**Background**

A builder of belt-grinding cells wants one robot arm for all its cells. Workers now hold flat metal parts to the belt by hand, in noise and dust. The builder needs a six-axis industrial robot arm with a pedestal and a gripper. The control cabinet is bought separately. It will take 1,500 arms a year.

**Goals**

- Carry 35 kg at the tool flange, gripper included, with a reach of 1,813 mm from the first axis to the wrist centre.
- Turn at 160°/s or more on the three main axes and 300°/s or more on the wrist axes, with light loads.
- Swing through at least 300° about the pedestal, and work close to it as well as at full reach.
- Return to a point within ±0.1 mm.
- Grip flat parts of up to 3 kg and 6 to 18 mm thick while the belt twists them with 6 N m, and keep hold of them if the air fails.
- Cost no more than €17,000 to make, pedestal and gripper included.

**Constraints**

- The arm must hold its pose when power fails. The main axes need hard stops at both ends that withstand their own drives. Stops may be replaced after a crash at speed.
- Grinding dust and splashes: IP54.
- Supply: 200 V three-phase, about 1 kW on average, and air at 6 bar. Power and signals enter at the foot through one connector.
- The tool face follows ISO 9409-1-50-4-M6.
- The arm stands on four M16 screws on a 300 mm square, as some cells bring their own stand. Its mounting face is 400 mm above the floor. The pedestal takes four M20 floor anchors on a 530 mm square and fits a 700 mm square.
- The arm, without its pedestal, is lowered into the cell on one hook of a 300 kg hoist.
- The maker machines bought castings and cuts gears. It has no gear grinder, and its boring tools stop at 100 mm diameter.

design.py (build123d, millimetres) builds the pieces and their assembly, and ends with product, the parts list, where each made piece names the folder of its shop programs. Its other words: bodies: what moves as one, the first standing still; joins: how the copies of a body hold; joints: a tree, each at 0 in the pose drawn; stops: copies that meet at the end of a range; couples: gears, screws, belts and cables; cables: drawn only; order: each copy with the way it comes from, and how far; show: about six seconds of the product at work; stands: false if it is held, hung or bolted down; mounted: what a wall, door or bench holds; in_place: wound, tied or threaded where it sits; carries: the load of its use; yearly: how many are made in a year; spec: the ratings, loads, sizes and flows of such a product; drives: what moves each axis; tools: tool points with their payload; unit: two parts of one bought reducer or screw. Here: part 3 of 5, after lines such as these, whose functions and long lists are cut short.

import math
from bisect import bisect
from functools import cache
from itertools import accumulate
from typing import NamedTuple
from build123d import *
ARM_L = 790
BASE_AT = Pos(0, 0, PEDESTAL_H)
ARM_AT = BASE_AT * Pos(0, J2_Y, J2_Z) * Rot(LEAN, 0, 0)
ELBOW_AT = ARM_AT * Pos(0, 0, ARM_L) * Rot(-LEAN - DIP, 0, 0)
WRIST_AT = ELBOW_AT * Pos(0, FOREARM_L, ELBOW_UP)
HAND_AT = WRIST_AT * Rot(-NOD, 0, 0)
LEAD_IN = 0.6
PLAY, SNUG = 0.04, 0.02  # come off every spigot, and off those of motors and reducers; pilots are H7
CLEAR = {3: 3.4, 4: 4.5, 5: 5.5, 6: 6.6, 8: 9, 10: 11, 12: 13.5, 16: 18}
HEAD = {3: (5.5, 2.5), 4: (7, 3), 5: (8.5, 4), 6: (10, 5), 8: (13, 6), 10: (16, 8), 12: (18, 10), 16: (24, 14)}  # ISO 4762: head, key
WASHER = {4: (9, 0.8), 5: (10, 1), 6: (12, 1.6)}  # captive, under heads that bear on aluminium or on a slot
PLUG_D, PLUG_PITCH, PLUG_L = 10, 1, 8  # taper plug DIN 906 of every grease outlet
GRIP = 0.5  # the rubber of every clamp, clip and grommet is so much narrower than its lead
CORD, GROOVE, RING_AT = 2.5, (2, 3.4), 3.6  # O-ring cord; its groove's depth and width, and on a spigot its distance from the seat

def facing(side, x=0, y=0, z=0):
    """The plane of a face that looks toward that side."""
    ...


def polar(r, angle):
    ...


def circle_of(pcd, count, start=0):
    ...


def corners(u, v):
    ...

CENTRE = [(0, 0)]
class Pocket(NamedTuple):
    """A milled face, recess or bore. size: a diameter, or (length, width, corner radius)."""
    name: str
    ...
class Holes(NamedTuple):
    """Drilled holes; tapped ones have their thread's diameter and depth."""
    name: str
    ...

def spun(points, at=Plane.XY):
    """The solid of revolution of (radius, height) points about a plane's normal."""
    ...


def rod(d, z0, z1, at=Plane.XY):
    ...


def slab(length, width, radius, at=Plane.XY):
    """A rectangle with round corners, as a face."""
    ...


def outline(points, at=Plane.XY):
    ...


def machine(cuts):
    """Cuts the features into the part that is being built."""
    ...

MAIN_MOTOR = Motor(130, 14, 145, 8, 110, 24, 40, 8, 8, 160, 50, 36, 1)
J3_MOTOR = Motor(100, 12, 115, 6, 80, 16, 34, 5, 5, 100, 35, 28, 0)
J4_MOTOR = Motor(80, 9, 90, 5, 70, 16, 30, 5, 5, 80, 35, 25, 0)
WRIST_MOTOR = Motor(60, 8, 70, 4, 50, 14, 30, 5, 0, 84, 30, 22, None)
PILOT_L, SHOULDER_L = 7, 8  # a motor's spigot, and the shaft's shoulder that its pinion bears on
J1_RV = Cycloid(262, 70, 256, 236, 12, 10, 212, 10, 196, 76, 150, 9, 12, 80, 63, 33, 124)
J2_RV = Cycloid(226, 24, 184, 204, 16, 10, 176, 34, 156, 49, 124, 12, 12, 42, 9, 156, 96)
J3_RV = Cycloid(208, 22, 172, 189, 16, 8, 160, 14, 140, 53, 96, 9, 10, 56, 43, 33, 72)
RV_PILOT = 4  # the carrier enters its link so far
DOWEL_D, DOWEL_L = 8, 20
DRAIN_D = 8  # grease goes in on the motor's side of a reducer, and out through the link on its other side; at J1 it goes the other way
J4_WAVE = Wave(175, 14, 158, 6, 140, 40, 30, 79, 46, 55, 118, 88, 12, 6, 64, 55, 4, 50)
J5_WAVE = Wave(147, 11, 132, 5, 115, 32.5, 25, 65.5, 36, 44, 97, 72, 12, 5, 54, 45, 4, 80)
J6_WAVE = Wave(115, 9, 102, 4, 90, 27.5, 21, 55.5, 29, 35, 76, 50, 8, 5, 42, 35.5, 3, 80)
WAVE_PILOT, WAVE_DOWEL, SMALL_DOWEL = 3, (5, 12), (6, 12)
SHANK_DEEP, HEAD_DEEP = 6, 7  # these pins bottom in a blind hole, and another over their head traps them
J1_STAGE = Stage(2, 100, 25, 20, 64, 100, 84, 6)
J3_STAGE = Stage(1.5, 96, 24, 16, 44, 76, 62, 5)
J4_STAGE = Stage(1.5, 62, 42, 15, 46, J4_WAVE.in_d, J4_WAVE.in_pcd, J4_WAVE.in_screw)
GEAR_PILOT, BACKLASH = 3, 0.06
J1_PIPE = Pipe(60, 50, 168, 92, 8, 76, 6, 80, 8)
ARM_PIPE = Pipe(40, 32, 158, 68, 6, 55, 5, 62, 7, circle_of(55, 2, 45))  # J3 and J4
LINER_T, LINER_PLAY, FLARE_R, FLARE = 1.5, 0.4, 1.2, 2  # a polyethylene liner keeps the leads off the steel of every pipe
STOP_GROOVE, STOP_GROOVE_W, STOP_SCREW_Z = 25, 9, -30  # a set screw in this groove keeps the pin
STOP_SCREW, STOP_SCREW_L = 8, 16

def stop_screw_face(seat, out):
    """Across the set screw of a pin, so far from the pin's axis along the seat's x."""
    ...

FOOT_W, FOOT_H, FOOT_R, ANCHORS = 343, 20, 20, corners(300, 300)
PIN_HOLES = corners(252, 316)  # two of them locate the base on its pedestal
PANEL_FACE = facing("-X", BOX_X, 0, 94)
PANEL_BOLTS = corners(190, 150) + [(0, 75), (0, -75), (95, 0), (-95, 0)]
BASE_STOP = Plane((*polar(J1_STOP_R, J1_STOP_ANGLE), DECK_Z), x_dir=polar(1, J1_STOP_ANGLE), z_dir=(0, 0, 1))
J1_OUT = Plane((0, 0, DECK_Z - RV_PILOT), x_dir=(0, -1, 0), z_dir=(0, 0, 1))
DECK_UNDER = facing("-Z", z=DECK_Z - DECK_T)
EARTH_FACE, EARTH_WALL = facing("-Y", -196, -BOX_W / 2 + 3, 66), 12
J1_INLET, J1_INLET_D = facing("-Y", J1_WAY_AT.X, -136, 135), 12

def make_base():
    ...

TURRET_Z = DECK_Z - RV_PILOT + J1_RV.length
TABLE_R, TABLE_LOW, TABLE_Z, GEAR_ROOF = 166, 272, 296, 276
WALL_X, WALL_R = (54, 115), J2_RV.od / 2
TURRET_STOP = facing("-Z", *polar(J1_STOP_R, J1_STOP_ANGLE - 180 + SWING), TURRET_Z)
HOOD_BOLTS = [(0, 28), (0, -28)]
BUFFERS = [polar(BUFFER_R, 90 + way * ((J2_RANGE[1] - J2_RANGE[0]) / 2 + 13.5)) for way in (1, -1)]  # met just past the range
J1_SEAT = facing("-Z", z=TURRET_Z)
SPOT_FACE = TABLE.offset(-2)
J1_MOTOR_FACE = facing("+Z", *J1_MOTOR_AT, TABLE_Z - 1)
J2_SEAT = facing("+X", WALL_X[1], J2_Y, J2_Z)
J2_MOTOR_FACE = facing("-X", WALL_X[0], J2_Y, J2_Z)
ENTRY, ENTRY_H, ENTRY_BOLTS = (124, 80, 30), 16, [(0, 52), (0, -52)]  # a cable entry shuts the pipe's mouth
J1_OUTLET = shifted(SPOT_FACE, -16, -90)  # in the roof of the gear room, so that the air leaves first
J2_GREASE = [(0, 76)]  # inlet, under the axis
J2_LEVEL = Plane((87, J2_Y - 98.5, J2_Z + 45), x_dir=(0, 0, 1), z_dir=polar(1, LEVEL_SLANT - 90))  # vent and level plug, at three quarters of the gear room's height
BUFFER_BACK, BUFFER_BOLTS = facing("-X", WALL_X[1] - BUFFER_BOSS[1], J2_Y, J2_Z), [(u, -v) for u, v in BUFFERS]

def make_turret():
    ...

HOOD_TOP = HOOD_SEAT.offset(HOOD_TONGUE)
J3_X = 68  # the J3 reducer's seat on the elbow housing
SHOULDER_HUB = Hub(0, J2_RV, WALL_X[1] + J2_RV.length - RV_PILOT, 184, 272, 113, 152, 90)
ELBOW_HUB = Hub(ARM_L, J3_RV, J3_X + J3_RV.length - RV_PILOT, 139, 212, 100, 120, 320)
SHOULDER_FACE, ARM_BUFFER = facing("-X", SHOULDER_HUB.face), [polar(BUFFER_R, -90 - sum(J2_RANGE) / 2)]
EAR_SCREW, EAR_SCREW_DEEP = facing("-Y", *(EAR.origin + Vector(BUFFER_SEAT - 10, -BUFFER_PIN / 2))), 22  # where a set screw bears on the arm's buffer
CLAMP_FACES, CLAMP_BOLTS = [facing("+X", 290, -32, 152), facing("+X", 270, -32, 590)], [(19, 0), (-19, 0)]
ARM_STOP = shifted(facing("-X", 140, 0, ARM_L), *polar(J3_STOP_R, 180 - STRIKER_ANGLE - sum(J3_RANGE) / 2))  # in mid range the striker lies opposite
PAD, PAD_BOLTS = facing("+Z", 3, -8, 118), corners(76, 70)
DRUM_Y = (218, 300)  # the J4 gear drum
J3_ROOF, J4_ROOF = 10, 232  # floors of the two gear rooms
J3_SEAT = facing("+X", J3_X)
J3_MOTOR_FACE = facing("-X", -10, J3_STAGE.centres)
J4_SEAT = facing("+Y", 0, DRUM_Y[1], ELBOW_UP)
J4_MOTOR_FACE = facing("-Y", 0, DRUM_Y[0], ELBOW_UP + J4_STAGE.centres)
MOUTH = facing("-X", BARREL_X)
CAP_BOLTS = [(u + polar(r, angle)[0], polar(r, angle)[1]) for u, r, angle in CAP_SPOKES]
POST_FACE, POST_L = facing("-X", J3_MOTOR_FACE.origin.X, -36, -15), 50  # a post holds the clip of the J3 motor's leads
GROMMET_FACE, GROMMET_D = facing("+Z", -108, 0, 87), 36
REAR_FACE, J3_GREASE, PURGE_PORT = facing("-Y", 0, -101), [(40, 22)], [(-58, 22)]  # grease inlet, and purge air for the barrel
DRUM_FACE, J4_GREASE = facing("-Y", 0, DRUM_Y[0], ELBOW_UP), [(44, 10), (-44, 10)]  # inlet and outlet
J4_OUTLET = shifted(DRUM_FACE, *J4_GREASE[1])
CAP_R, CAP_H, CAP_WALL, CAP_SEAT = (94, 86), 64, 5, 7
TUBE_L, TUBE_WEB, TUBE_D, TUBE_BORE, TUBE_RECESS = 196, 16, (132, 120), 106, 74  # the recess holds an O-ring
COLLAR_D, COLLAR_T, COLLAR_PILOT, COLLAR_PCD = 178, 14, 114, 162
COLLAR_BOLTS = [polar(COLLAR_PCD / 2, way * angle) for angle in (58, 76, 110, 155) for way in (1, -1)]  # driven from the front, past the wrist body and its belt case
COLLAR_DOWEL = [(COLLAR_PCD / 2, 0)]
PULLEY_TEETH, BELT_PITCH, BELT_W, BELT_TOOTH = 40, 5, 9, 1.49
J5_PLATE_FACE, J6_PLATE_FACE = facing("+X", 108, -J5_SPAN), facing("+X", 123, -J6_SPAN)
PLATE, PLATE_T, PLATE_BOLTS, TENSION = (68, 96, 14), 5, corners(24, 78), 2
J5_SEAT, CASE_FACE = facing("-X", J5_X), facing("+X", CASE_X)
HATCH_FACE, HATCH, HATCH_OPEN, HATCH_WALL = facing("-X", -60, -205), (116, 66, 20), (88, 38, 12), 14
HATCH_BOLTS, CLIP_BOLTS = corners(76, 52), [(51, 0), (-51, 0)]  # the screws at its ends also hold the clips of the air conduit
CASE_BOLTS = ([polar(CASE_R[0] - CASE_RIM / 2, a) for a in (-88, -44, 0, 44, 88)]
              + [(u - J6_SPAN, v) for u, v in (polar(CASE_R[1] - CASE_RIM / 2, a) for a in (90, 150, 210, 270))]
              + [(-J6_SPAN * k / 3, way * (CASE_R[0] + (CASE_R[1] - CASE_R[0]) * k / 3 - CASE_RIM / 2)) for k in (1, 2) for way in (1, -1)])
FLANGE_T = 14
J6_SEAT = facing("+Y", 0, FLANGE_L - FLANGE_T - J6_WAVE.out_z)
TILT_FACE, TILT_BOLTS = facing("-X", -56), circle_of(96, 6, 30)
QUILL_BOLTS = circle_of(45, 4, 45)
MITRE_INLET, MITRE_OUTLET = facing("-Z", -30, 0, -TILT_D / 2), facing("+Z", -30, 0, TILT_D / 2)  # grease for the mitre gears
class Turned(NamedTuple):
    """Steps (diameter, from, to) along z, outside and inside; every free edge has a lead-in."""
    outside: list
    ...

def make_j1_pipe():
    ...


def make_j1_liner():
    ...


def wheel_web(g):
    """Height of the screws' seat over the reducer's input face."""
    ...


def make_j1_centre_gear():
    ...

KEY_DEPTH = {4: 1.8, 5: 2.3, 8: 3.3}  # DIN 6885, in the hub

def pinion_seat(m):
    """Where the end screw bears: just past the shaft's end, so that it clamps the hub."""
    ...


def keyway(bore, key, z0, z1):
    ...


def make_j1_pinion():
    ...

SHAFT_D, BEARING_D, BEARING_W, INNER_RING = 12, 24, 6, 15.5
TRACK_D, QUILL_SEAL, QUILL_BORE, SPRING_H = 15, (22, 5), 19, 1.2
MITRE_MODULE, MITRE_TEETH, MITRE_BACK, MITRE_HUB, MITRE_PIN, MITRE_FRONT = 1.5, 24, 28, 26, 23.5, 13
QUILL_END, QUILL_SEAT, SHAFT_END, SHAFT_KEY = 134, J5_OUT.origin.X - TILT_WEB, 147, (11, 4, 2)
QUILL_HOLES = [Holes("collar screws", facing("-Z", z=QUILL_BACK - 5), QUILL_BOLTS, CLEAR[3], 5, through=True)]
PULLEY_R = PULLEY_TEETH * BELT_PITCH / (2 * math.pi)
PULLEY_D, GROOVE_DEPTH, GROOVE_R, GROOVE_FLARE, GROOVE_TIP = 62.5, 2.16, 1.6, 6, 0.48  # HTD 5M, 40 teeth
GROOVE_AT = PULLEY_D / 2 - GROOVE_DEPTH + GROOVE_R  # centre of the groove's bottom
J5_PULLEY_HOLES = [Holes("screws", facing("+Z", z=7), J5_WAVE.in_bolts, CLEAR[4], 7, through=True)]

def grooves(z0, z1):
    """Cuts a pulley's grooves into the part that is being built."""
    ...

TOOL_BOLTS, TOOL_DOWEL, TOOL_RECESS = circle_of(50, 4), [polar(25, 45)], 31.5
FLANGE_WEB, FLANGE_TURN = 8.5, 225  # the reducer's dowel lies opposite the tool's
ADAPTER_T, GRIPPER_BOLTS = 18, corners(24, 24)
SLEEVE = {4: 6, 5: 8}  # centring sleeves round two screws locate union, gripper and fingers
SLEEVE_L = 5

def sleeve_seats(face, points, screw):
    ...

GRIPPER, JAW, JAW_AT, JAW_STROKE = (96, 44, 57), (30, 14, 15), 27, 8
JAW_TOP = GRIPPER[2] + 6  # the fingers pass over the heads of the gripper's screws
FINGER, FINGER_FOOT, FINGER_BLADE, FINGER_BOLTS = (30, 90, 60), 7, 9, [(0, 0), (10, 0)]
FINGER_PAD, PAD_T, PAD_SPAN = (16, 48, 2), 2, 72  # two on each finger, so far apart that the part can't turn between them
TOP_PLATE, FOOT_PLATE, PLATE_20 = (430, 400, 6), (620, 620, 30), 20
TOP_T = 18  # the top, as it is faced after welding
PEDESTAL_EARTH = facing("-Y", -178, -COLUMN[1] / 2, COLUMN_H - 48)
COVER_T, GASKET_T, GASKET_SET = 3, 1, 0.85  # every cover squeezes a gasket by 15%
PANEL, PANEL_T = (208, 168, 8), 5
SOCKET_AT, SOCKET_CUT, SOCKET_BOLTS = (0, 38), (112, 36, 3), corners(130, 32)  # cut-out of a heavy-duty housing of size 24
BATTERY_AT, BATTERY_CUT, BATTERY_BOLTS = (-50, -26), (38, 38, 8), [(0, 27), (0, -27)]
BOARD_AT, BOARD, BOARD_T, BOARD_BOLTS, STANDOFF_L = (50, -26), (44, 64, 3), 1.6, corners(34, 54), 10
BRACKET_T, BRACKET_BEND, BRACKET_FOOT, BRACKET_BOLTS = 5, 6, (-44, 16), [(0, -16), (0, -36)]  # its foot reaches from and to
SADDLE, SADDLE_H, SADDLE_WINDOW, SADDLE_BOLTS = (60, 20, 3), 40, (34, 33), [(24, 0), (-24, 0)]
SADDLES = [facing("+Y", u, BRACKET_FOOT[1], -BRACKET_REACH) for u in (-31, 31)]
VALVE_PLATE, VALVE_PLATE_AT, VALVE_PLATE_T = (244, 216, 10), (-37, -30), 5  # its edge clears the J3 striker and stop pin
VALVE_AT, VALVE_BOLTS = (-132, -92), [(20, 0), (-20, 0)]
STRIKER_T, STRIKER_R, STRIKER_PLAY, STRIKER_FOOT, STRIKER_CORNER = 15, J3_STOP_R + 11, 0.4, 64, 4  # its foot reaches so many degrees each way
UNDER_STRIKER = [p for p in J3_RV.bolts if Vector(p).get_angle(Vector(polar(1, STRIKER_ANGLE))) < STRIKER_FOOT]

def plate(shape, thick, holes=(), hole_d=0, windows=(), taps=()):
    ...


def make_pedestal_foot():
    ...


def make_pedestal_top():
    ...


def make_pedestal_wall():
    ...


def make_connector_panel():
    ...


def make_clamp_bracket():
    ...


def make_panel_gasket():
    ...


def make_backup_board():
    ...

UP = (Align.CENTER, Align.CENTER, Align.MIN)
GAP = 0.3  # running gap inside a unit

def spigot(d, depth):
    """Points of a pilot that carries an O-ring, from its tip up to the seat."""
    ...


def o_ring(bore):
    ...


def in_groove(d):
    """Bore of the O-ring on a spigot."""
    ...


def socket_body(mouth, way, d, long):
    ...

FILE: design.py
@cache
def motor_body(m):
    journal = m.shaft + 6
    with BuildPart() as motor:
        with BuildSketch():
            Rectangle(m.flange, m.flange)
            Circle(m.swing / 2, mode=Mode.INTERSECT)
            with Locations(*m.bolts):
                Circle(CLEAR[m.screw] / 2, mode=Mode.SUBTRACT)
        extrude(amount=-m.plate)
        with BuildSketch(Plane.XY.offset(-m.plate)):
            Rectangle(m.flange - 2, m.flange - 2)
            Circle(m.pcd / 2 + 1, mode=Mode.INTERSECT)
            with Locations(*m.bolts):
                Circle(HEAD[m.screw][0] / 2 + 2.5, mode=Mode.SUBTRACT)
        extrude(amount=m.plate - m.stator)
        add(spun([(0, PILOT_L), *[(r, -z) for r, z in spigot(m.pilot, PILOT_L)], (0, 0)]))
        add([rod(journal + GAP, -m.stator, PILOT_L), rod(m.flange / 2 + 2, 12 - m.stator - GAP, GAP - m.plate - 6)], mode=Mode.SUBTRACT)
    return motor.part


@cache
def motor_rotor(m):
    with BuildPart() as rotor:
        add([rod(m.shaft + 6, -m.stator - m.brake, SHOULDER_L), rod(m.flange / 2, 12 - m.stator, -m.plate - 6)])
        add([rod(0.66 * m.flange, -m.stator - 9, -m.stator - 5), rod(8, 10 - m.length, -m.stator - m.brake)])  # brake disc, encoder shaft
        add(spun([(0, SHOULDER_L), ((m.shaft - PLAY / 2) / 2, SHOULDER_L), ((m.shaft - PLAY / 2) / 2, m.reach - 0.5), (m.shaft / 2 - 0.5, m.reach), (0, m.reach)]))
        with Locations((m.shaft / 2 - 1, 0, SHOULDER_L + 2)):
            Box(2 * KEY_DEPTH[m.key] + 1.6, m.key - 0.02, m.reach - SHOULDER_L - 4, align=UP)
        if m.end_screw:
            add(rod(m.end_screw, m.reach - 2.5 * m.end_screw, m.reach), mode=Mode.SUBTRACT)
    return rotor.part


@cache
def motor_brake(m):
    with BuildPart() as brake:
        add(rod(0.92 * m.flange, -m.stator - m.brake, -m.stator))
        if m.plug is not None:
            mouth, way = m.sockets[0]
            add(socket_body(mouth, way, 0.17 * m.flange, 0.7 * m.brake))
            add(rod(0.14 * m.flange, 0.4 * m.flange, mouth[0], facing("+X", z=-m.stator - m.brake / 2 - m.plug * 3)))
        add([rod(m.shaft + 7, -m.stator - m.brake, -m.stator), rod(0.66 * m.flange + 2, -m.stator - 9 - GAP, GAP - m.stator - 5)], mode=Mode.SUBTRACT)
    return brake.part


@cache
def motor_encoder(m):
    with BuildPart() as encoder:
        add(rod(0.7 * m.flange, -m.length, m.encoder - m.length))
        fillet(encoder.edges().sort_by(Axis.Z)[0], 2)
        add([socket_body(*s, 11, 16) for s in (m.sockets if m.plug is None else m.sockets[1:])])
        add([rod(8 + GAP, 9 - m.length, 0), rod(m.shaft + 7, m.encoder - m.length - 1, 0)], mode=Mode.SUBTRACT)
    return encoder.part


RV_COUNTERBORE, RV_BAND = 13, 28  # a case with no flange has counterbores for the screws' heads, and a band at its seat


def rv_case(rv):
    inner, top, ring = rv.carrier / 2 + GAP, rv.length - RV_PILOT - 2, rv.carrier / 2 - 7
    flanged = rv.body < rv.pcd
    shell = [(d / 2, rv.flange if flanged else RV_BAND) for d in (rv.od, rv.body)]
    with BuildPart() as case:
        revolve(outline([(inner, -rv.sunk), *spigot(rv.spigot, rv.sunk), (rv.od / 2, 0), *shell, (rv.body / 2, top - 1), (rv.body / 2 - 1, top),
                         (inner, top), (inner, top - 14), (ring, top - 14), (ring, 14 - rv.sunk), (inner, 14 - rv.sunk)], Plane.XZ), Axis.Z)
        machine([Holes("screws", Plane.XY.offset(rv.flange), rv.bolts, CLEAR[rv.screw], rv.flange, through=True)])
        if not flanged:
            machine([Holes("counterbores", Plane.XY.offset(rv.flange), rv.bolts, HEAD[rv.screw][0] + 1.5, RV_COUNTERBORE, "flat")])
    return case.part


SLEEVE_BEARING = (6, 18)  # holds the input of a hollow reducer in its carrier


def rv_carrier(rv):
    r, top, waist, bore = (rv.carrier - SNUG) / 2, rv.length - RV_PILOT - 16 + GAP, rv.carrier / 2 - 7 - GAP, rv.sleeve / 2 + GAP
    with BuildPart() as carrier:
        revolve(outline([(bore, 2 - rv.sunk), (r, 2 - rv.sunk), (r, 14 - rv.sunk - GAP), (waist, 14 - rv.sunk - GAP), (waist, top), (r, top),
                         (r, rv.length - LEAD_IN), (r - LEAD_IN, rv.length), (bore, rv.length)], Plane.XZ), Axis.Z)
        add(rod(rv.sleeve + 10 + 2 * GAP, SLEEVE_BEARING[0] - GAP, SLEEVE_BEARING[1] + GAP), mode=Mode.SUBTRACT)
        face = Plane.XY.offset(rv.length)
        add(ring(rv.ring + 2 * CORD, rv.ring + 2 * (CORD - GROOVE[1]), GROOVE[0]).moved(face.offset(-GROOVE[0]).location), mode=Mode.SUBTRACT)
        machine([Holes("threads", face, rv.out_bolts, rv.out_screw, 19, "flat"), Holes("dowel", face, rv.dowel, DOWEL_D + 0.03, 11, "flat")])
        machine([Pocket("grease recess", face, rv.ring - 6, 2), Holes("ways", face, circle_of(2 * rv.drain, 3), DRAIN_D, rv.length + rv.sunk, through=True)])
    return carrier.part


J1_INPUT_Z, J3_INPUT_Z = -32, -40  # faces that the centre gears are screwed to
J2_INPUT_Z = (WALL_X[0] + SHOULDER_L - WALL_X[1], 10)


def rv_sleeve(rv, g, z):
    with BuildPart() as sleeve:
        add([rod(g.hub - SNUG, z, z + 13), rod(rv.sleeve, z, rv.length - 10), rod(rv.sleeve + 10, *SLEEVE_BEARING)])
        add(rod(rv.bore, z, rv.length), mode=Mode.SUBTRACT)
        machine([Holes("threads", facing("-Z", z=z), g.bolts, g.screw, 12, "flat")])
    return sleeve.part


def j2_input_gear():
    low, tip = J2_INPUT_Z[0], J2_INPUT_Z[0] + MAIN_MOTOR.reach - SHOULDER_L + 1
    with BuildPart() as gear:
        add(rod(J2_RV.sleeve, *J2_INPUT_Z))
        add([rod(J2_RV.bore, *J2_INPUT_Z), rod(MAIN_MOTOR.shaft, low, tip), keyway(MAIN_MOTOR.shaft, MAIN_MOTOR.key, low, tip)], mode=Mode.SUBTRACT)
    return gear.part


def wave_case(w):
    top, r = w.out_z - WAVE_PILOT - 1, (w.body - SNUG) / 2
    with BuildPart() as case:
        revolve(outline([(w.shaft / 2 + 0.45, -w.sunk), (r - 0.8, -w.sunk), (r, 0.8 - w.sunk), (r, 0), (w.od / 2, 0), (w.od / 2, w.flange), (r, w.flange),
                         (r, top - 0.8), (r - 0.8, top), (w.out_d / 2 + 0.45, top), (w.out_d / 2 + 0.45, 2), (w.shaft / 2 + 0.45, 2)], Plane.XZ), Axis.Z)
        machine([Holes("screws", Plane.XY.offset(w.flange), w.bolts, CLEAR[w.screw], w.flange, through=True)])
    return case.part

def wave_output(w):
    with BuildPart() as output:
        revolve(Turned([(w.out_d - SNUG, 2.3, w.out_z)], [(w.shaft + 0.9, 2.3, w.out_z)]).profile, Axis.Z)
        face = Plane.XY.offset(w.out_z)
        machine([Holes("threads", face, w.out_bolts, w.out_screw, 2 * w.out_screw, "flat"), Holes("dowel", face, w.dowel, WAVE_DOWEL[0] + 0.03, HEAD_DEEP, "flat")])
    return output.part


def wave_input(w):
    with BuildPart() as shaft:
        add([rod(w.shaft, w.in_z, w.out_z + 1), rod(w.in_d - SNUG, w.in_z, -w.sunk - 0.4)])
        add(rod(w.bore, w.in_z, w.out_z + 1), mode=Mode.SUBTRACT)
        machine([Holes("threads", facing("-Z", z=w.in_z), w.in_bolts, w.in_screw, 5.5, "flat")])
    return shaft.part


@cache
def cap_screw(d, length):
    head, key = HEAD[d]
    with BuildPart() as screw:
        revolve(outline([(0, -length), (0.4 * d, -length), (d / 2, 0.1 * d - length), (d / 2, 0), (head / 2, 0), (head / 2, 0.9 * d), (head / 2 - 0.1 * d, d), (0, d)], Plane.XZ), Axis.Z)
        with BuildSketch(Plane.XY.offset(d)):
            RegularPolygon(key / 2, 6, major_radius=False)
        extrude(amount=-0.55 * d, mode=Mode.SUBTRACT)
    return screw.part


@cache
def washer_screw(d, length):
    """A cap screw with a captive washer, which bears on z = 0."""
    with BuildPart() as screw:
        add([cap_screw(d, length).moved(Pos(0, 0, WASHER[d][1])), rod(WASHER[d][0], 0, WASHER[d][1])])
    return screw.part


@cache
def outlet_plug():
    with BuildPart() as plug:
        add(rod(PLUG_D, -PLUG_L, 0))
        chamfer(plug.edges().filter_by(GeomType.CIRCLE), 0.6 * PLUG_PITCH)
        with BuildSketch():
            RegularPolygon(2.5, 6, major_radius=False)
        extrude(amount=-PLUG_L / 2, mode=Mode.SUBTRACT)
    return plug.part


@cache
def end_screw(d, length, head):
    """A flanged screw that holds a hub on a shaft's end."""
    with BuildPart() as screw:
        add([rod(d, -length, 0), rod(head, 0, 2), rod(HEAD[d][0], 2, 2 + d / 2)])
        with BuildSketch(Plane.XY.offset(2 + d / 2)):
            RegularPolygon(HEAD[d][1] / 2, 6, major_radius=False)
        extrude(amount=-0.55 * d, mode=Mode.SUBTRACT)
    return screw.part


@cache
def ring(outer, inner, width):
    with BuildPart() as part:
        Cylinder(outer / 2, width, align=UP)
        if inner:
            Hole(inner / 2)
    return part.part


PIN_LAND, PIN_TAPER, PIN_TIGHT = 1 / 4, (1 / 8, 3 / 8), 0.02  # land and taper as parts of the diameter


def locating_pin(d, length, diamond=True):
    """Its shank is p6, and its tapered head slides into an H7 hole; a diamond pin's head bears only on two lands, at +y and -y."""
    r, shank, half = (d - PLAY) / 2, (d + PIN_TIGHT) / 2, length / 2
    land, tip, taper = PIN_LAND * d, r - PIN_TAPER[0] * d, PIN_TAPER[1] * d
    with BuildPart() as pin:
        revolve(outline([(0, -half), (r - LEAD_IN, -half), (shank, LEAD_IN - half), (shank, 0), (r, 0), (r, half - taper), (tip, half), (0, half)], Plane.XZ), Axis.Z)
        if diamond:
            with BuildSketch():
                Circle(d)
                Polygon((tip, 0), (land / 2, r), (-land / 2, r), (-tip, 0), (-land / 2, -r), (land / 2, -r), align=None, mode=Mode.SUBTRACT)
                Rectangle(land, 2 * d, mode=Mode.SUBTRACT)
            extrude(amount=half, mode=Mode.SUBTRACT)
    return pin.part


@cache
def spring_pin():
    with BuildPart() as pin:
        add(ring(3, 1.8, 24))
        with Locations((1.5, 0, 0)):
            Box(3, 0.36, 24, align=UP, mode=Mode.SUBTRACT)
    return pin.part


def hexagon_nut():
    with BuildPart() as nut:
        with BuildSketch():
            RegularPolygon(5, 6, major_radius=False)
            Circle(3, mode=Mode.SUBTRACT)
        extrude(amount=5.2)
    return nut.part


def cup(outer, inner, z0, z1, top):
    """The coat or the steel cup of a sealing cap, shut from z1 to top."""
    with BuildPart() as part:
        revolve(outline([(inner / 2, z0), (outer / 2, z0), (outer / 2, top), (0, top), (0, z1), (inner / 2, z1)], Plane.XZ), Axis.Z)
    return part.part


def parallel_key():
    with BuildPart() as key:
        extrude(slab(*SHAFT_KEY), SHAFT_KEY[1])
    return key.part


@cache
def lip_seal(shaft, outer, w):
    """Its dust lip lies at z = 0, and its sealing lip looks toward +z."""
    r, lip = outer / 2, shaft / 2
    section = [(1, 0), (1, 1), (0.8, 1), (0.8, 0.25), (0.3, 0.25), (0.25, 0.85), (0.08, 0.85), (0, 0.7), (0, 0.58), (0.12, 0.25), (0, 0.08), (0, 0)]
    with BuildPart() as seal:
        revolve(outline([(lip + (r - lip) * out, w * up) for out, up in section], Plane.XZ), Axis.Z)
    return seal.part


def wave_spring(thick=0.3):
    """Three waves, at its working height."""
    swing = (SPRING_H - thick) / 2
    edge = lambda d: Edge.make_spline([(*polar(d / 2, a), swing + polar(swing, 3 * a)[0]) for a in range(0, 360, 10)], periodic=True)
    with BuildPart() as spring:
        extrude(Face.make_surface_from_curves(edge(QUILL_BORE + 0.8), edge(BEARING_D - 0.4)), amount=thick, dir=(0, 0, 1))
    return spring.part


@cache
def mitre_gear():
    """Its teeth run toward the origin."""
    r, m, lean = MITRE_MODULE * MITRE_TEETH / 2, MITRE_MODULE, math.sqrt(0.5)
    pitch = r / lean
    base = pitch * math.cos(math.radians(20))
    roll = lambda q: math.tan(math.acos(base / q)) - math.acos(base / q)
    half = lambda q: math.degrees((math.pi * m / 4 - BACKLASH / 2) / pitch + roll(pitch) - roll(max(q, base))) / lean
    flank = [pitch + m * h for h in (-1.25, -0.5, 0.25, 1)]
    spread = lambda q: q * lean / (r - (q - pitch) * lean)
    tooth = [(spread(q), -half(q)) for q in flank] + [(spread(q), half(q)) for q in flank[::-1]]
    crown = lambda z: outline([polar(z * f, 360 * k / MITRE_TEETH + a) for k in range(MITRE_TEETH) for f, a in tooth], Plane.XY.offset(z))
    with BuildPart() as gear:
        loft([crown(10), crown(21)], ruled=True)
        revolve(outline([(0, MITRE_FRONT), (11.5, MITRE_FRONT), (14.5, 10), (22, 14), (15, 21), (0, 21)], Plane.XZ), Axis.Z, mode=Mode.INTERSECT)
        add([rod(MITRE_HUB, 19, MITRE_BACK - 1), rod(INNER_RING, 19, MITRE_BACK)])
        add([rod(SHAFT_D, 0, MITRE_BACK), rod(3, -20, 20, facing("+X", z=MITRE_PIN))], mode=Mode.SUBTRACT)
    return gear.part


MOTOR_PULLEY = (7.5, 9, 20, 21.5)  # hub, first flange, teeth, second flange


@cache
def motor_pulley():
    hub, low, high, top = MOTOR_PULLEY
    with BuildPart() as pulley:
        add(rod(PULLEY_D, low, high))
        grooves(low, high)
        add([rod(33, 0, hub), rod(67, hub, low), rod(67, high, top)])
        add([rod(WRIST_MOTOR.shaft, 0, top), keyway(WRIST_MOTOR.shaft, WRIST_MOTOR.key, 0, top), rod(4, 0, 20, facing("-X", z=hub / 2))], mode=Mode.SUBTRACT)
    return pulley.part


def set_screw(d, length):
    with BuildPart() as screw:
        add(rod(d, -length, 0))
        with BuildSketch():
            RegularPolygon(d / 4, 6, major_radius=False)
        extrude(amount=-0.6 * d, mode=Mode.SUBTRACT)
    return screw.part


def timing_belt(span):
    """Round a pulley at the origin and one at x = -span."""
    r, turn = GROOVE_AT, 360 / PULLEY_TEETH
    teeth = [(-BELT_PITCH * k, way * r) for k in range(1, span // BELT_PITCH) for way in (1, -1)]
    for k in range(PULLEY_TEETH // 2 + 1):
        u, v = polar(r, turn * k - 90)
        teeth += [(u, v), (-span - u, v)]
    with BuildPart() as belt:
        with BuildSketch():
            with Locations((-span / 2, 0)):
                SlotCenterToCenter(span, 2 * PULLEY_R + 2.4)
                SlotCenterToCenter(span, PULLEY_D + 0.02, mode=Mode.SUBTRACT)
            with Locations(*teeth):
                Circle(BELT_TOOTH)
        extrude(amount=BELT_W / 2, both=True)
    return belt.part


@cache
def grease_nipple(d):
    """DIN 71412 A."""
    with BuildPart() as nipple:
        with BuildSketch():
            RegularPolygon((d + 1) / 2, 6, major_radius=False)
        extrude(amount=3)
        revolve(outline([(0, -5.5), (d / 2, -5.5), (d / 2, 0), (3, 3), (2.2, 5), (3.25, 7.5), (2.2, 10), (0, 10)], Plane.XZ), Axis.Z)
    return nipple.part


EYE_SHANK = 25  # the eye is for handling the turret by itself; the whole arm is lifted at the elbow's pad


def eye_bolt():
    with BuildPart() as eye:
        add([rod(20, 0, 6), rod(8, -EYE_SHANK, 0)])
        with Locations(Plane.XZ * Pos(0, 20)):
            Torus(14, 4)
    return eye.part


HARNESS_D, SLEEVE_BORE, CLAMP_H, GROMMET_PCD = 25, 23.5, 32, 23


class Lead(NamedTuple):
    """A lead of the upper harness: nine lie round a tenth."""
    d: float
    angle: float = None
    in_pipe: tuple = None  # its place in the grommet of the J4 pipe

    @property
    def in_harness(self):
        return (0, 0) if self.angle is None else polar((SLEEVE_BORE - self.d) / 2, self.angle)

    @property
    def in_grommet(self):
        return (0, 0) if self.angle is None else polar(GROMMET_PCD / 2, self.angle)


LEADS = {"J3 power": Lead(9), "J5 power": Lead(7, 0, (-5, -5)), "J4 encoder": Lead(5, 40), "J3 encoder": Lead(5, 80), "air": Lead(6, 120), "valve": Lead(4, 160),
         "J4 power": Lead(7, 200), "J6 encoder": Lead(5, 240, (5, -5)), "J6 power": Lead(7, 280, (5, 5)), "J5 encoder": Lead(5, 320, (-5, 5))}
BARREL_LEADS = [lead for name, lead in LEADS.items() if not name.startswith("J3")]
WRIST_LEADS = [(lead.d, lead.in_pipe) for lead in BARREL_LEADS if lead.in_pipe]
MAIN_LEADS = {"J1 power": (11, (-6.5, 5.5), (-7, 4)), "J2 power": (11, (6.5, 5.5), (7, 4)),  # diameter, place in the J1 pipe, and in the base's clamp
              "J1 encoder": (6, (-14, -2.5), (-7, -8)), "J2 encoder": (6, (14, -2.5), (7, -8))}
BUNDLE_Y = 6.5  # the two bundles lie so far to each side of the J1 axis


def grommet(hole, wall, leads):
    """Split rubber grommet for leads (diameter, place); its lip catches behind the wall."""
    r = hole / 2
    with BuildPart() as part:
        revolve(outline([(0, -wall - 3), (r - 1, -wall - 3), (r + 2, -wall), (r + GRIP, -wall), (r + GRIP, 0), (r + 3, 0), (r + 3, 3), (r - 1, 8), (0, 8)], Plane.XZ), Axis.Z)
        add([rod(d - GRIP, -wall - 3, 8, facing("+Z", *at)) for d, at in leads], mode=Mode.SUBTRACT)
    return part.part


INSERT_LIP, INSERT_SQUEEZE = 2, 2


def lead_insert(window, long, leads):
    """Split rubber block that grips each of the leads (diameter, place). It is square and larger than its clamp's window, with a lip at both ends."""
    side, half = window + INSERT_SQUEEZE, long / 2
    with BuildPart() as part:
        extrude(slab(side, side, 2), half, both=True)
        for z in (half, -half - INSERT_LIP):
            extrude(slab(side + 2 * INSERT_LIP, side, 3, Plane.XY.rotated((0, 0, 90)).offset(z)), INSERT_LIP)
        add([rod(d - GRIP, -long, long, facing("+Z", *at)) for d, at in leads], mode=Mode.SUBTRACT)
    return part.part


@cache
def saddle_clamp():
    """Its screws press the insert, by 3 mm, onto the bracket."""
    with BuildPart() as saddle:
        extrude(slab(*SADDLE), SADDLE_H)
        Box(SADDLE_WINDOW[0], SADDLE[1], SADDLE_WINDOW[1], align=UP, mode=Mode.SUBTRACT)
        machine([Holes("screws", Plane.XY.offset(SADDLE_H), SADDLE_BOLTS, CLEAR[5], SADDLE_H, through=True)])
    return saddle.part


PIPE_CLAMP_D, PIPE_CLAMP_H, PIPE_CLAMP_WINDOW, FLARE_ROOM = 44, 15, 24, 4


def pipe_clamp():
    """A split frame that is closed round its insert and screwed to the J4 pipe's flange, on a gasket; its halves are one"""
    with BuildPart() as clamp:
        with BuildSketch():
            Circle(PIPE_CLAMP_D / 2)
            SlotCenterPoint((0, 0), ARM_PIPE.clamp_bolts[0], 12)
            RectangleRounded(PIPE_CLAMP_WINDOW, PIPE_CLAMP_WINDOW, 2, mode=Mode.SUBTRACT)
        extrude(amount=PIPE_CLAMP_H)
        machine([Pocket("room for the flare", facing("-Z"), ARM_PIPE.bore + 2 * FLARE + 2, FLARE_ROOM),
                 Holes("screws", Plane.XY.offset(PIPE_CLAMP_H), ARM_PIPE.clamp_bolts, CLEAR[ARM_PIPE.screw], PIPE_CLAMP_H, through=True)])
    return clamp.part


BRUSH_D, BRUSH_COLLAR, BRUSH_ROWS = 46, 16, (-7, -3)


def mouth_brush(leads):
    with BuildPart() as brush:
        add(rod(BRUSH_D, BRUSH_ROWS[0], BRUSH_COLLAR))
        add([rod(ARM_PIPE.d - 2 * PLAY, BRUSH_ROWS[1], BRUSH_COLLAR), *[rod(d, *BRUSH_ROWS, facing("+Z", *at)) for d, at in leads]], mode=Mode.SUBTRACT)
    return brush.part


@cache
def harness_clamp():
    with BuildPart() as clamp:
        extrude(slab(52, 28, 4), CLAMP_H)
        fillet(clamp.faces().sort_by(Axis.Z)[-1].edges(), 2)
        add(rod(HARNESS_D - GRIP, -20, 20, facing("+Y", z=CLAMP_H / 2)), mode=Mode.SUBTRACT)
        machine([Holes("screws", Plane.XY.offset(CLAMP_H), CLAMP_BOLTS, CLEAR[6], CLAMP_H, through=True)])
    return clamp.part


def cable_entry():
    """A split frame with a gasket, whose rubber insert seals and grips every cable."""
    cables = [(HARNESS_D, (0, -BUNDLE_Y)), *[(d, (u, v + BUNDLE_Y)) for d, (u, v), _ in MAIN_LEADS.values()]]
    with BuildPart() as entry:
        extrude(slab(ENTRY[1], ENTRY[0], ENTRY[2]), ENTRY_H)
        fillet(entry.faces().sort_by(Axis.Z)[-1].edges(), 2)
        add([rod(d - GRIP, 0, ENTRY_H, facing("+Z", *at)) for d, at in cables], mode=Mode.SUBTRACT)
        machine([Pocket("room for the flare", facing("-Z"), J1_PIPE.d, FLARE_ROOM), Holes("screws", Plane.XY.offset(ENTRY_H), ENTRY_BOLTS, CLEAR[5], ENTRY_H, through=True)])
    return entry.part


CONDUIT_D, CLIP_AT, CLIP_T = 14, (-15, 9.3), 1.8


@cache
def p_clip():
    """Its screw stands on the origin, and the cable runs along y; band and rubber liner are one"""
    with BuildPart() as clip:
        with BuildSketch(Plane.XZ):
            with Locations(CLIP_AT):
                Circle(CLIP_AT[1])
            with Locations((CLIP_AT[0], 0)):
                Rectangle(6 - CLIP_AT[0], CLIP_T, align=(Align.MIN, Align.MIN))
            with Locations(CLIP_AT):
                Circle((CONDUIT_D - GRIP) / 2, mode=Mode.SUBTRACT)
        extrude(amount=6, both=True)
        Hole(5.3 / 2)
    return clip.part


SOCKET_DEEP = 22


def panel_socket():
    with BuildPart() as socket:
        extrude(slab(140, 43, 4), 5)
        extrude(slab(116, 38, 4), 16)
        extrude(slab(SOCKET_CUT[0] - 1, SOCKET_CUT[1] - 1, 3), -SOCKET_DEEP)
        with Locations((0, 0, 6)):
            Box(110, 32, 12, align=UP, mode=Mode.SUBTRACT)
            with GridLocations(8, 8, 12, 3):
                Hole(1.25, 8)
        machine([Holes("screws", Plane.XY.offset(5), SOCKET_BOLTS, CLEAR[4], 5, through=True)])
    return socket.part


CELLS, CELL_D, CELL_L, CELL_LOW = corners(16, 16), 14.3, 50.3, -47.3
CONTACT_D, CONTACT_L = 9, 4
BATTERY_END = CELL_LOW - CONTACT_L - 3


def battery_box():
    with BuildPart() as box:
        extrude(slab(66, 44, 8, Plane.XY.rotated((0, 0, 90))), 3)
        extrude(slab(BATTERY_CUT[0] - 1, BATTERY_CUT[1] - 1, 8), BATTERY_END)
        for d, low in ((CELL_D + 0.4, CELL_LOW - CONTACT_L / 2), (CONTACT_D, CELL_LOW - CONTACT_L)):
            add([rod(d, low, 3, facing("+Z", *p)) for p in CELLS], mode=Mode.SUBTRACT)
        machine([Holes("screws", Plane.XY.offset(3), BATTERY_BOLTS, CLEAR[4], 3, through=True)])
    return box.part


def battery_lid():
    return plate(slab(66, 44, 8, Plane.XY.rotated((0, 0, 90))), 4, BATTERY_BOLTS, CLEAR[4])


@cache
def standoff(d, key, length, stud, tapped):
    with BuildPart() as post:
        with BuildSketch():
            RegularPolygon(key / 2, 6, major_radius=False)
        extrude(amount=length)
        add(rod(d, -stud, 0))
        if tapped:
            add(rod(d, length - tapped, length), mode=Mode.SUBTRACT)
    return post.part


TAG_END, TAG_WAY = (0, -21, 6.2), (0, -1, 0.45)  # a terminal's barrel is bent up from its seat


@cache
def ring_terminal():
    with BuildPart() as tag:
        add([rod(12, 0, 1), socket_body(TAG_END, TAG_WAY, 5, 9)])
        with Locations((0, -9.5, 0)):
            Box(5, 11, 1, align=UP)
        add(rod(6.4, 0, 1), mode=Mode.SUBTRACT)
    return tag.part


VALVE_H = 26


def solenoid_valve():
    with BuildPart() as valve:
        extrude(slab(70, 26, 2), VALVE_H)
        extrude(slab(34, 28, 4, facing("+Z", 52, 0, 2)), 32)  # both coils
        add([rod(14, 0, 48, facing("-X", z=13)), rod(18, 0, 24, facing("-Y", z=13))])  # air in, air to the tool
        machine([Holes("screws", Plane.XY.offset(VALVE_H), VALVE_BOLTS, CLEAR[4], VALVE_H, through=True)])
    return valve.part


# The rotary union's hub turns with the gripper and feeds it through two O-ring ports; its ring stands still, on two pins in the J6 case
UNION_L, UNION_HUB, UNION_RING, UNION_RIM, UNION_PORT = 32, 48, 68, 3, (-62, 0, 19.5)
TORQUE_PINS, TORQUE_PIN_L = J6_WAVE.bolts[5:7], 55


def union_hub():
    with BuildPart() as hub:
        add([rod(UNION_HUB, 0, UNION_L), rod(UNION_HUB + 4, 0, UNION_RIM), rod(UNION_HUB + 4, UNION_L - UNION_RIM, UNION_L)])
        top = Plane.XY.offset(UNION_L)
        machine([Holes("screws", top, GRIPPER_BOLTS, CLEAR[5], UNION_L, through=True), sleeve_seats(top, GRIPPER_BOLTS[::2], 5), sleeve_seats(facing("-Z"), GRIPPER_BOLTS[1::2], 5)])
    return hub.part


def union_ring():
    low = UNION_RIM + GAP
    with BuildPart() as part:
        add([rod(UNION_RING, low, UNION_L - low), socket_body(UNION_PORT, (-1, 0, 0), CONDUIT_D + 3, 34)])
        extrude(slab(36, 42, 6, facing("+Z", -40, 0, low)), 6)  # lug for the pins
        add([rod(UNION_HUB + 2 * GAP, 0, UNION_L), *[rod(9, 0, low + 6, facing("+Z", *p)) for p in TORQUE_PINS]], mode=Mode.SUBTRACT)
    return part.part


def centring_sleeve(screw):
    return ring(SLEEVE[screw] - SNUG, screw + 0.3, SLEEVE_L - 0.2)


def jaw_profile(play):
    """A T that slides in the gripper's body."""
    w, top = JAW[1] / 2 + play, GRIPPER[2]
    return outline([(-w - 2, top - 12 - play), (w + 2, top - 12 - play), (w + 2, top - 6 + play), (w, top - 6 + play), (w, JAW_TOP),
                    (-w, JAW_TOP), (-w, top - 6 + play), (-w - 2, top - 6 + play)], Plane.YZ)


def gripper_body():
    with BuildPart() as gripper:
        extrude(slab(*GRIPPER[:2], 3), GRIPPER[2])
        for way in (1, -1):
            extrude(jaw_profile(0.05).moved(Pos(way * (JAW_AT - JAW_STROKE / 2), 0, 0)), (JAW[0] + JAW_STROKE) / 2, both=True, mode=Mode.SUBTRACT)
        machine([Holes("screws", Plane.XY.offset(GRIPPER[2]), GRIPPER_BOLTS, CLEAR[5], GRIPPER[2], through=True), sleeve_seats(facing("-Z"), GRIPPER_BOLTS[1::2], 5)])
    return gripper.part


@cache
def gripper_jaw():
    with BuildPart() as jaw:
        extrude(jaw_profile(0), JAW[0] / 2, both=True)
        top = Plane.XY.offset(JAW_TOP)
        machine([Holes("threads", top, FINGER_BOLTS, 4, 11, "flat"), sleeve_seats(top, FINGER_BOLTS, 4)])
    return jaw.part


# ---------------------------------------------------------------- where everything stands
FLIP = Rot(180, 0, 0)


def on(frame, face, up=0):
    return frame * face.offset(up).location


def spread(at, points, up=0):
    return [at * Pos(u, v, up) for u, v in points]


def aimed(at, other, more=0):
    """The place, turned about its z until its x points at the other."""
    p = (at.inverse() * other).position
    return at * Rot(0, 0, math.degrees(math.atan2(p.Y, p.X)) + more)


def meshed(reducer, input_z, motor, g):
    """Places of a reducer's input, its wheel, and the motor's rotor: a tooth of the wheel lies in a gap of the pinion."""
    face = facing("-Z", z=input_z).location
    gear = aimed(reducer * face, motor)
    return gear * face.inverse(), gear, aimed(motor, gear, 180 / g.pinion)


J1_AT, J2_AT, J3_AT, J4_AT = on(BASE_AT, J1_SEAT), on(BASE_AT, J2_SEAT), on(ELBOW_AT, J3_SEAT), on(ELBOW_AT, J4_SEAT)
J5_AT, J6_AT = on(WRIST_AT, J5_SEAT), on(HAND_AT, J6_SEAT)
J1_OUT_AT = on(BASE_AT, J1_OUT, J1_RV.length) * FLIP
J2_OUT_AT, J3_OUT_AT = on(ARM_AT, facing("+X", WALL_X[1])), on(ARM_AT, facing("+X", J3_X, 0, ARM_L))
HALF_TURN = Rot(0, 0, 180)
M1_AT, M2_AT = on(BASE_AT, J1_MOTOR_FACE) * FLIP, on(BASE_AT, J2_MOTOR_FACE) * FLIP * HALF_TURN
M3_AT, M4_AT = on(ELBOW_AT, J3_MOTOR_FACE) * FLIP * HALF_TURN, on(ELBOW_AT, J4_MOTOR_FACE) * FLIP * HALF_TURN
M5_AT, M6_AT = on(WRIST_AT, J5_PLATE_FACE) * HALF_TURN, on(WRIST_AT, J6_PLATE_FACE) * HALF_TURN
INPUT1_AT, GEAR1_AT, ROTOR1_AT = meshed(J1_AT, J1_INPUT_Z, M1_AT, J1_STAGE)
INPUT3_AT, GEAR3_AT, ROTOR3_AT = meshed(J3_AT, J3_INPUT_Z, M3_AT, J3_STAGE)
INPUT4_AT, GEAR4_AT, ROTOR4_AT = meshed(J4_AT, J4_WAVE.in_z, M4_AT, J4_STAGE)
ON_SHOULDER = Pos(0, 0, SHOULDER_L)
PULLEY5_AT = on(J5_AT, facing("-Z", z=J5_WAVE.in_z))
CROSS_AT = on(HAND_AT, facing("+X"))
INPUT6_TURN = Rot(0, 0, 180 / MITRE_TEETH)
MITRE6_AT = on(HAND_AT, facing("+Y")) * INPUT6_TURN
BELT_X = SHOULDER_L + sum(MOTOR_PULLEY[1:3]) / 2
J1_PIPE_AT = on(BASE_AT, DECK_UNDER) * FLIP
J3_PIPE_AT = on(ARM_AT, facing("-X", ELBOW_HUB.seat, 0, ARM_L))
TUBE_AT = on(ELBOW_AT, J4_SEAT, J4_WAVE.out_z)
J4_PIPE_AT = on(TUBE_AT, facing("-Z", z=TUBE_WEB))
SEALS_AT = [on(BASE_AT, facing("-Z", z=GEAR_ROOF), -J1_PIPE.seal_w), on(ELBOW_AT, facing("+X", J3_ROOF), -ARM_PIPE.seal_w),
            on(ELBOW_AT, J4_SEAT, J4_ROOF - DRUM_Y[1] - ARM_PIPE.seal_w)]
ON_GASKET, UNDER_GASKET = Pos(0, 0, GASKET_SET), Pos(0, 0, -GASKET_SET)
PANEL_AT = on(BASE_AT, PANEL_FACE) * ON_GASKET
SOCKET_PLACE, BATTERY_PLACE = PANEL_AT * Pos(*SOCKET_AT, PANEL_T), PANEL_AT * Pos(*BATTERY_AT, PANEL_T)
BOARD_PLACE = PANEL_AT * Pos(*BOARD_AT, -STANDOFF_L) * FLIP
ENTRY_AT, POST_AT = on(BASE_AT, SPOT_FACE), on(ELBOW_AT, POST_FACE)
CLAMPS_AT, SADDLES_AT = [on(ARM_AT, face) for face in CLAMP_FACES], [on(PANEL_AT, face) for face in SADDLES]
INSERTS_AT = [on(at, Plane((0, 0, SADDLE_WINDOW[1] / 2), x_dir=(0, 0, -1), z_dir=(0, 1, 0))) for at in SADDLES_AT]
COVER2_AT, COVER3_AT = on(ARM_AT, SHOULDER_HUB.cover_face) * ON_GASKET, on(ARM_AT, ELBOW_HUB.cover_face) * ON_GASKET
GROMMETS_AT = [COVER3_AT * Pos(0, 0, COVER_T), on(ELBOW_AT, GROMMET_FACE) * Rot(0, 0, 90), TUBE_AT * Pos(0, 0, TUBE_WEB + ARM_PIPE.thick)]
SEALING_CAP_AT = on(ARM_AT, SHOULDER_HUB.seat_face, -8)
CAP_AT, PAD_AT = on(ELBOW_AT, MOUTH) * ON_GASKET, on(ELBOW_AT, PAD)
VALVE_PLACE = PAD_AT * Pos(*VALVE_AT, VALVE_PLATE_T)
CASE_AT, HATCH_AT, TILT_AT = on(WRIST_AT, CASE_FACE) * ON_GASKET, on(WRIST_AT, HATCH_FACE) * ON_GASKET, on(HAND_AT, TILT_FACE) * ON_GASKET
FLANGE_AT = J6_AT * Pos(0, 0, J6_WAVE.out_z)
ADAPTER_AT = FLANGE_AT * Pos(0, 0, FLANGE_T)
UNION_AT = ADAPTER_AT * Pos(0, 0, ADAPTER_T)
GRIPPER_AT = UNION_AT * Pos(0, 0, UNION_L)
JAWS_AT = [GRIPPER_AT * Rot(0, 0, turn) * Pos(JAW_AT, 0, 0) for turn in (0, 180)]
FINGERS_AT = [at * Pos(0, 0, JAW_TOP) for at in JAWS_AT]
PADS_AT = [on(at, facing("-X", -FINGER[0] / 2, way * PAD_SPAN / 2, FINGER[2] - FINGER_PAD[1] / 2 - 1)) for at in FINGERS_AT for way in (1, -1)]
CLIPS_AT = [POST_AT * Pos(0, 0, POST_L) * Rot(0, 0, 90), *[at * Rot(0, 0, -90) for at in spread(HATCH_AT, CLIP_BOLTS, COVER_T)]]
WALLS_AT = [Pos(0, 0, PLATE_20) * Rot(0, 0, turn) for turn in (0, 180)]
EARTHS_AT = [on(BASE_AT, EARTH_FACE) * Rot(0, 0, -40), on(WALLS_AT[0], PEDESTAL_EARTH) * Rot(0, 0, -90),
             on(BASE_AT, EARTH_FACE, -EARTH_WALL) * FLIP * Rot(0, 0, 90)]
BUFFERS_AT = spread(J2_AT, BUFFERS) + spread(on(ARM_AT, SHOULDER_FACE), ARM_BUFFER)
STOP_SEATS = [(BASE_AT, BASE_STOP), (BASE_AT, TURRET_STOP), (ARM_AT, ARM_STOP)]
STOPS_AT, STOP_SCREWS_AT = [on(at, seat) for at, seat in STOP_SEATS], [on(at, stop_screw_face(seat, STOP_GROOVE / 2 + STOP_SCREW_L)) for at, seat in STOP_SEATS]
STRIKER_AT = J3_AT * Pos(0, 0, J3_RV.flange)
J1_NIPPLE_AT, EAR_SCREW_AT = on(BASE_AT, J1_INLET), on(ARM_AT, EAR_SCREW, 16 - PLAY / 2)
NIPPLES_AT = [*spread(on(BASE_AT, J2_MOTOR_FACE), J2_GREASE), *spread(on(ELBOW_AT, REAR_FACE), J3_GREASE),
              *spread(on(ELBOW_AT, DRUM_FACE), J4_GREASE[:1]), on(HAND_AT, MITRE_INLET)]
OUTLETS_AT = [on(at, face, -1.5) for at, face in ((BASE_AT, J1_OUTLET), (ARM_AT, SHOULDER_HUB.outlet), (ARM_AT, ELBOW_HUB.outlet), (ELBOW_AT, J4_OUTLET),
                                                   (HAND_AT, MITRE_OUTLET), (BASE_AT, J2_LEVEL))]
IN_FACE = Pos(0, 0, CORD / 2 - GROOVE[0])  # an O-ring in a face's groove
# Carriers, outputs, collar and adapter are centred by their pilots and clocked by a diamond pin each, which is relieved toward the axis
CARRIER_PINS_AT = [at * Pos(*rv.dowel[0], rv.length) * FLIP for at, rv in ((J1_OUT_AT, J1_RV), (J2_OUT_AT, J2_RV), (J3_OUT_AT, J3_RV))]
PINS_AT = [aimed(at, BASE_AT) for at in spread(BASE_AT, PIN_HOLES[::2])]  # the diamond pin is relieved toward the round one
OUTPUTS_AT = [J4_AT, on(HAND_AT, J5_SEAT), J6_AT * Rot(0, 0, FLANGE_TURN)]
OUTPUT_PINS_AT = [at * Pos(*w.dowel[0], w.out_z) * FLIP for at, w in zip(OUTPUTS_AT, (J4_WAVE, J5_WAVE, J6_WAVE))]
SMALL_PINS_AT = [TUBE_AT * Pos(*COLLAR_DOWEL[0], TUBE_L) * FLIP, aimed(ADAPTER_AT * Pos(*TOOL_DOWEL[0]), ADAPTER_AT)]

# Socket cap screws, class 12.9: thread, length, and the places of their heads. All are set with threadlocker, which also seals the threads that go through.
SCREWS = {
    "Base bolt": (16, 40, spread(BASE_AT, ANCHORS, FOOT_H + 3)),
    "Earth stud": (6, 20, spread(EARTHS_AT[0], CENTRE, 1)),
    "Earth screw": (6, 8, spread(EARTHS_AT[1], CENTRE, 1)),
    "Panel screw": (5, 12, spread(PANEL_AT, PANEL_BOLTS, PANEL_T)),
    "Socket screw": (4, 10, spread(SOCKET_PLACE, SOCKET_BOLTS, 5)),

    "Battery screw": (4, 12, spread(BATTERY_PLACE, BATTERY_BOLTS, 7)),
    "Board screw": (3, 6, spread(BOARD_PLACE, BOARD_BOLTS, BOARD_T)),
    "Bracket screw": (5, 10, spread(PANEL_AT * FLIP, [(u, -v) for u, v in BRACKET_BOLTS], BRACKET_T)),
    "Saddle screw": (5, 45, [p for at in SADDLES_AT for p in spread(at, SADDLE_BOLTS, SADDLE_H)]),
    "J1 output screw": (12, 40, spread(J1_OUT_AT, J1_RV.out_bolts, TURRET_Z - DECK_UNDER.origin.Z)),
    "J1 pipe screw": (6, 20, spread(on(BASE_AT, DECK_UNDER), J1_PIPE.bolts, J1_PIPE.thick)),
    "J1 case screw": (10, 70, spread(J1_AT, J1_RV.bolts, J1_RV.flange - RV_COUNTERBORE)),
    "J1 gear screw": (6, 20, spread(GEAR1_AT, J1_STAGE.bolts, wheel_web(J1_STAGE))),
    "J1 motor screw": (8, 25, spread(M1_AT * FLIP, MAIN_MOTOR.bolts, MAIN_MOTOR.plate)),
    "J2 motor screw": (8, 25, spread(M2_AT * FLIP, MAIN_MOTOR.bolts, MAIN_MOTOR.plate)),
    "J2 draw bolt": (8, 45, spread(J2_AT, CENTRE, J2_INPUT_Z[1])),
    "J2 case screw": (10, 40, spread(J2_AT, J2_RV.bolts, J2_RV.flange)),
    "Buffer screw": (6, 20, spread(on(BASE_AT, BUFFER_BACK), BUFFER_BOLTS)),
    "Entry screw": (5, 25, spread(ENTRY_AT, ENTRY_BOLTS, ENTRY_H)),
    "Hood screw": (8, 25, spread(on(BASE_AT, HOOD_TOP), HOOD_BOLTS)),
    "J2 output screw": (12, 35, spread(J2_OUT_AT, J2_RV.out_bolts, SHOULDER_HUB.seat - WALL_X[1])),
    "J3 output screw": (10, 35, spread(J3_OUT_AT, J3_RV.out_bolts, ELBOW_HUB.seat - J3_X)),
    "J3 pipe screw": (5, 16, spread(J3_PIPE_AT * FLIP, ARM_PIPE.bolts, ARM_PIPE.thick)),
    "Hub cover screw": (5, 10, spread(COVER2_AT, SHOULDER_HUB.cover_bolts, COVER_T) + spread(COVER3_AT, ELBOW_HUB.cover_bolts, COVER_T)),
    "Clamp screw": (6, 40, [p for at in CLAMPS_AT for p in spread(at, CLAMP_BOLTS, CLAMP_H)]),
    "J3 case screw": (8, 35, spread(J3_AT, [p for p in J3_RV.bolts if p not in UNDER_STRIKER], J3_RV.flange)),
    "Striker screw": (8, 35 + STRIKER_T, spread(STRIKER_AT, UNDER_STRIKER, STRIKER_T)),
    "J3 gear screw": (5, 16, spread(GEAR3_AT, J3_STAGE.bolts, wheel_web(J3_STAGE))),
    "J3 motor screw": (6, 25, spread(M3_AT * FLIP, J3_MOTOR.bolts, J3_MOTOR.plate)),
    "Clip screw": (5, 16, [at * Pos(0, 0, CLIP_T) for at in CLIPS_AT]),
    "Cap screw": (5, 16, spread(CAP_AT, CAP_BOLTS, CAP_SEAT)),
    "Plug screw": (6, 8, spread(on(ELBOW_AT, REAR_FACE), PURGE_PORT)),
    "Valve plate screw": (8, 16, spread(PAD_AT, PAD_BOLTS, VALVE_PLATE_T)),
    "Valve screw": (4, 30, spread(VALVE_PLACE, VALVE_BOLTS, VALVE_H)),
    "J4 case screw": (6, 25, spread(J4_AT, J4_WAVE.bolts, J4_WAVE.flange)),
    "J4 gear screw": (4, 12, spread(GEAR4_AT, J4_STAGE.bolts, wheel_web(J4_STAGE))),
    "J4 motor screw": (5, 16, spread(M4_AT * FLIP, J4_MOTOR.bolts, J4_MOTOR.plate)),
    "J4 output screw": (6, 25, spread(TUBE_AT, J4_WAVE.out_bolts, TUBE_WEB)),
    "J4 pipe screw": (5, 12, spread(J4_PIPE_AT * FLIP, ARM_PIPE.bolts, ARM_PIPE.thick)),
    "Pipe clamp screw": (5, 20, spread(GROMMETS_AT[2], ARM_PIPE.clamp_bolts, PIPE_CLAMP_H)),
    "Collar screw": (6, 30, spread(TUBE_AT, COLLAR_BOLTS, TUBE_L + COLLAR_T)),
    "J5 case screw": (5, 20, spread(J5_AT, J5_WAVE.bolts, J5_WAVE.flange)),
    "J5 pulley screw": (4, 12, spread(PULLEY5_AT, J5_WAVE.in_bolts, J5_PULLEY_HOLES[0].depth)),
    "Wrist motor screw": (4, 12, [p for at in (M5_AT, M6_AT) for p in spread(at * FLIP, WRIST_MOTOR.bolts, WRIST_MOTOR.plate)]),
    "Motor plate screw": (4, 12, [p for at in (M5_AT, M6_AT) for p in spread(at, PLATE_BOLTS, PLATE_T)]),
    "Belt cover screw": (4, 10, spread(CASE_AT, CASE_BOLTS, COVER_T)),
    "Hatch screw": (4, 10, spread(HATCH_AT, HATCH_BOLTS, COVER_T)),
    "J5 output screw": (5, 16, spread(CROSS_AT * FLIP, J5_WAVE.out_bolts, -QUILL_SEAT)),
    "Quill screw": (3, 12, spread(on(CROSS_AT, QUILL_HOLES[0].face), QUILL_BOLTS)),
    "Wrist cover screw": (4, 10, spread(TILT_AT, TILT_BOLTS, COVER_T)),
    "J6 case screw": (4, 16, spread(J6_AT, [p for p in J6_WAVE.bolts if p not in TORQUE_PINS], J6_WAVE.flange)),
    "J6 input screw": (3, 8, spread(MITRE6_AT * FLIP, J6_WAVE.in_bolts, -MITRE_BACK)),
    "J6 output screw": (5, 16, spread(FLANGE_AT, J6_WAVE.out_bolts, FLANGE_WEB)),
    "Adapter screw": (6, 20, spread(ADAPTER_AT, TOOL_BOLTS, ADAPTER_T - 7)),
    "Gripper screw": (5, 100, spread(GRIPPER_AT, GRIPPER_BOLTS, GRIPPER[2])),
    "Finger screw": (4, 16, [p for at in FINGERS_AT for p in spread(at, FINGER_BOLTS, FINGER_FOOT)]),
}
WITH_WASHER = ("J4 output screw", "Collar screw", "J5 output screw", "Motor plate screw", "Clip screw", "Buffer screw", "Finger screw")


def screws(name):
    d, length, places = SCREWS[name]
    return each(places, (washer_screw if name in WITH_WASHER else cap_screw)(d, length))


def each(places, piece):
    return [at * piece for at in places]


if __name__ == "__main__":
    assembly = Compound(children=[
        Location() * make_pedestal_foot(),  # Pedestal foot-1
        *each(WALLS_AT, make_pedestal_wall()),  # Pedestal wall
        BASE_AT * Pos(0, 0, -TOP_T) * make_pedestal_top(),  # Pedestal top-1
        PINS_AT[0] * locating_pin(DOWEL_D, DOWEL_L, diamond=False),  # Locating pin-1
        *each([PINS_AT[1], *CARRIER_PINS_AT], locating_pin(DOWEL_D, DOWEL_L)),  # Diamond pin
        BASE_AT * make_base(),  # Base-1
        *each(spread(BASE_AT, ANCHORS, FOOT_H), ring(30, 17, 3)),  # Base washer
        *each(EARTHS_AT, ring_terminal()),  # Earth terminal
        EARTHS_AT[2] * Pos(0, 0, 1) * hexagon_nut(),  # Earth nut-1
        PANEL_AT * UNDER_GASKET * make_panel_gasket(),  # Panel gasket-1
        PANEL_AT * make_connector_panel(),  # Connector panel-1
        SOCKET_PLACE * panel_socket(),  # Socket-1
        BATTERY_PLACE * battery_box(),  # Battery box-1
        BATTERY_PLACE * Pos(0, 0, 3) * battery_lid(),  # Battery lid-1
        *each(spread(BATTERY_PLACE, CELLS, CELL_LOW), ring(CELL_D, 0, CELL_L)),  # Cell
        *each(spread(BATTERY_PLACE, CELLS, CELL_LOW - CONTACT_L), ring(CONTACT_D, 7.6, CONTACT_L)),  # Contact spring
        *each(spread(BOARD_PLACE, BOARD_BOLTS, -STANDOFF_L), standoff(3, 5.5, STANDOFF_L, PANEL_T, 6)),  # Standoff
        BOARD_PLACE * make_backup_board(),  # Backup board-1
        PANEL_AT * make_clamp_bracket(),  # Clamp bracket-1
        *each(SADDLES_AT, saddle_clamp()),  # Saddle clamp
        INSERTS_AT[0] * lead_insert(SADDLE_WINDOW[0], SADDLE[1], [(lead.d, lead.in_grommet) for lead in LEADS.values()]),  # Upper lead grommet-1
        INSERTS_AT[1] * lead_insert(SADDLE_WINDOW[0], SADDLE[1], [(d, at) for d, _, at in MAIN_LEADS.values()]),  # Main lead grommet-1
        J1_PIPE_AT * make_j1_pipe(),  # J1 pipe-1
        J1_PIPE_AT * make_j1_liner(),  # J1 liner-1
        J1_PIPE_AT * Pos(0, 0, RING_AT) * o_ring(in_groove(J1_PIPE.d)),  # J1 pipe O-ring-1
        J1_OUT_AT * rv_carrier(J1_RV),  # J1 carrier-1
        J1_AT * Pos(0, 0, J1_RV.length) * IN_FACE * o_ring(J1_RV.ring),  # J1 output O-ring-1
        J1_AT * rv_case(J1_RV),  # J1 case-1
        INPUT1_AT * rv_sleeve(J1_RV, J1_STAGE, J1_INPUT_Z),  # J1 input-1
        J1_AT * Pos(0, 0, -RING_AT) * o_ring(in_groove(J1_RV.spigot)),  # J1 O-ring-1
        GEAR1_AT * make_j1_centre_gear(),  # J1 centre gear-1
        ROTOR1_AT * ON_SHOULDER * make_j1_pinion(),  # J1 pinion-1
        ROTOR1_AT * ON_SHOULDER * Pos(0, 0, pinion_seat(MAIN_MOTOR)) * end_screw(8, 16, 31),  # J1 end screw-1
        SEALS_AT[0] * lip_seal(J1_PIPE.d - PLAY, J1_PIPE.seal, J1_PIPE.seal_w),  # J1 lip seal-1
        BASE_AT * make_turret(),  # Turret-1
        *each([M1_AT, M2_AT], motor_body(MAIN_MOTOR)),  # Main motor
        *each([ROTOR1_AT, M2_AT * HALF_TURN], motor_rotor(MAIN_MOTOR)),  # Main rotor
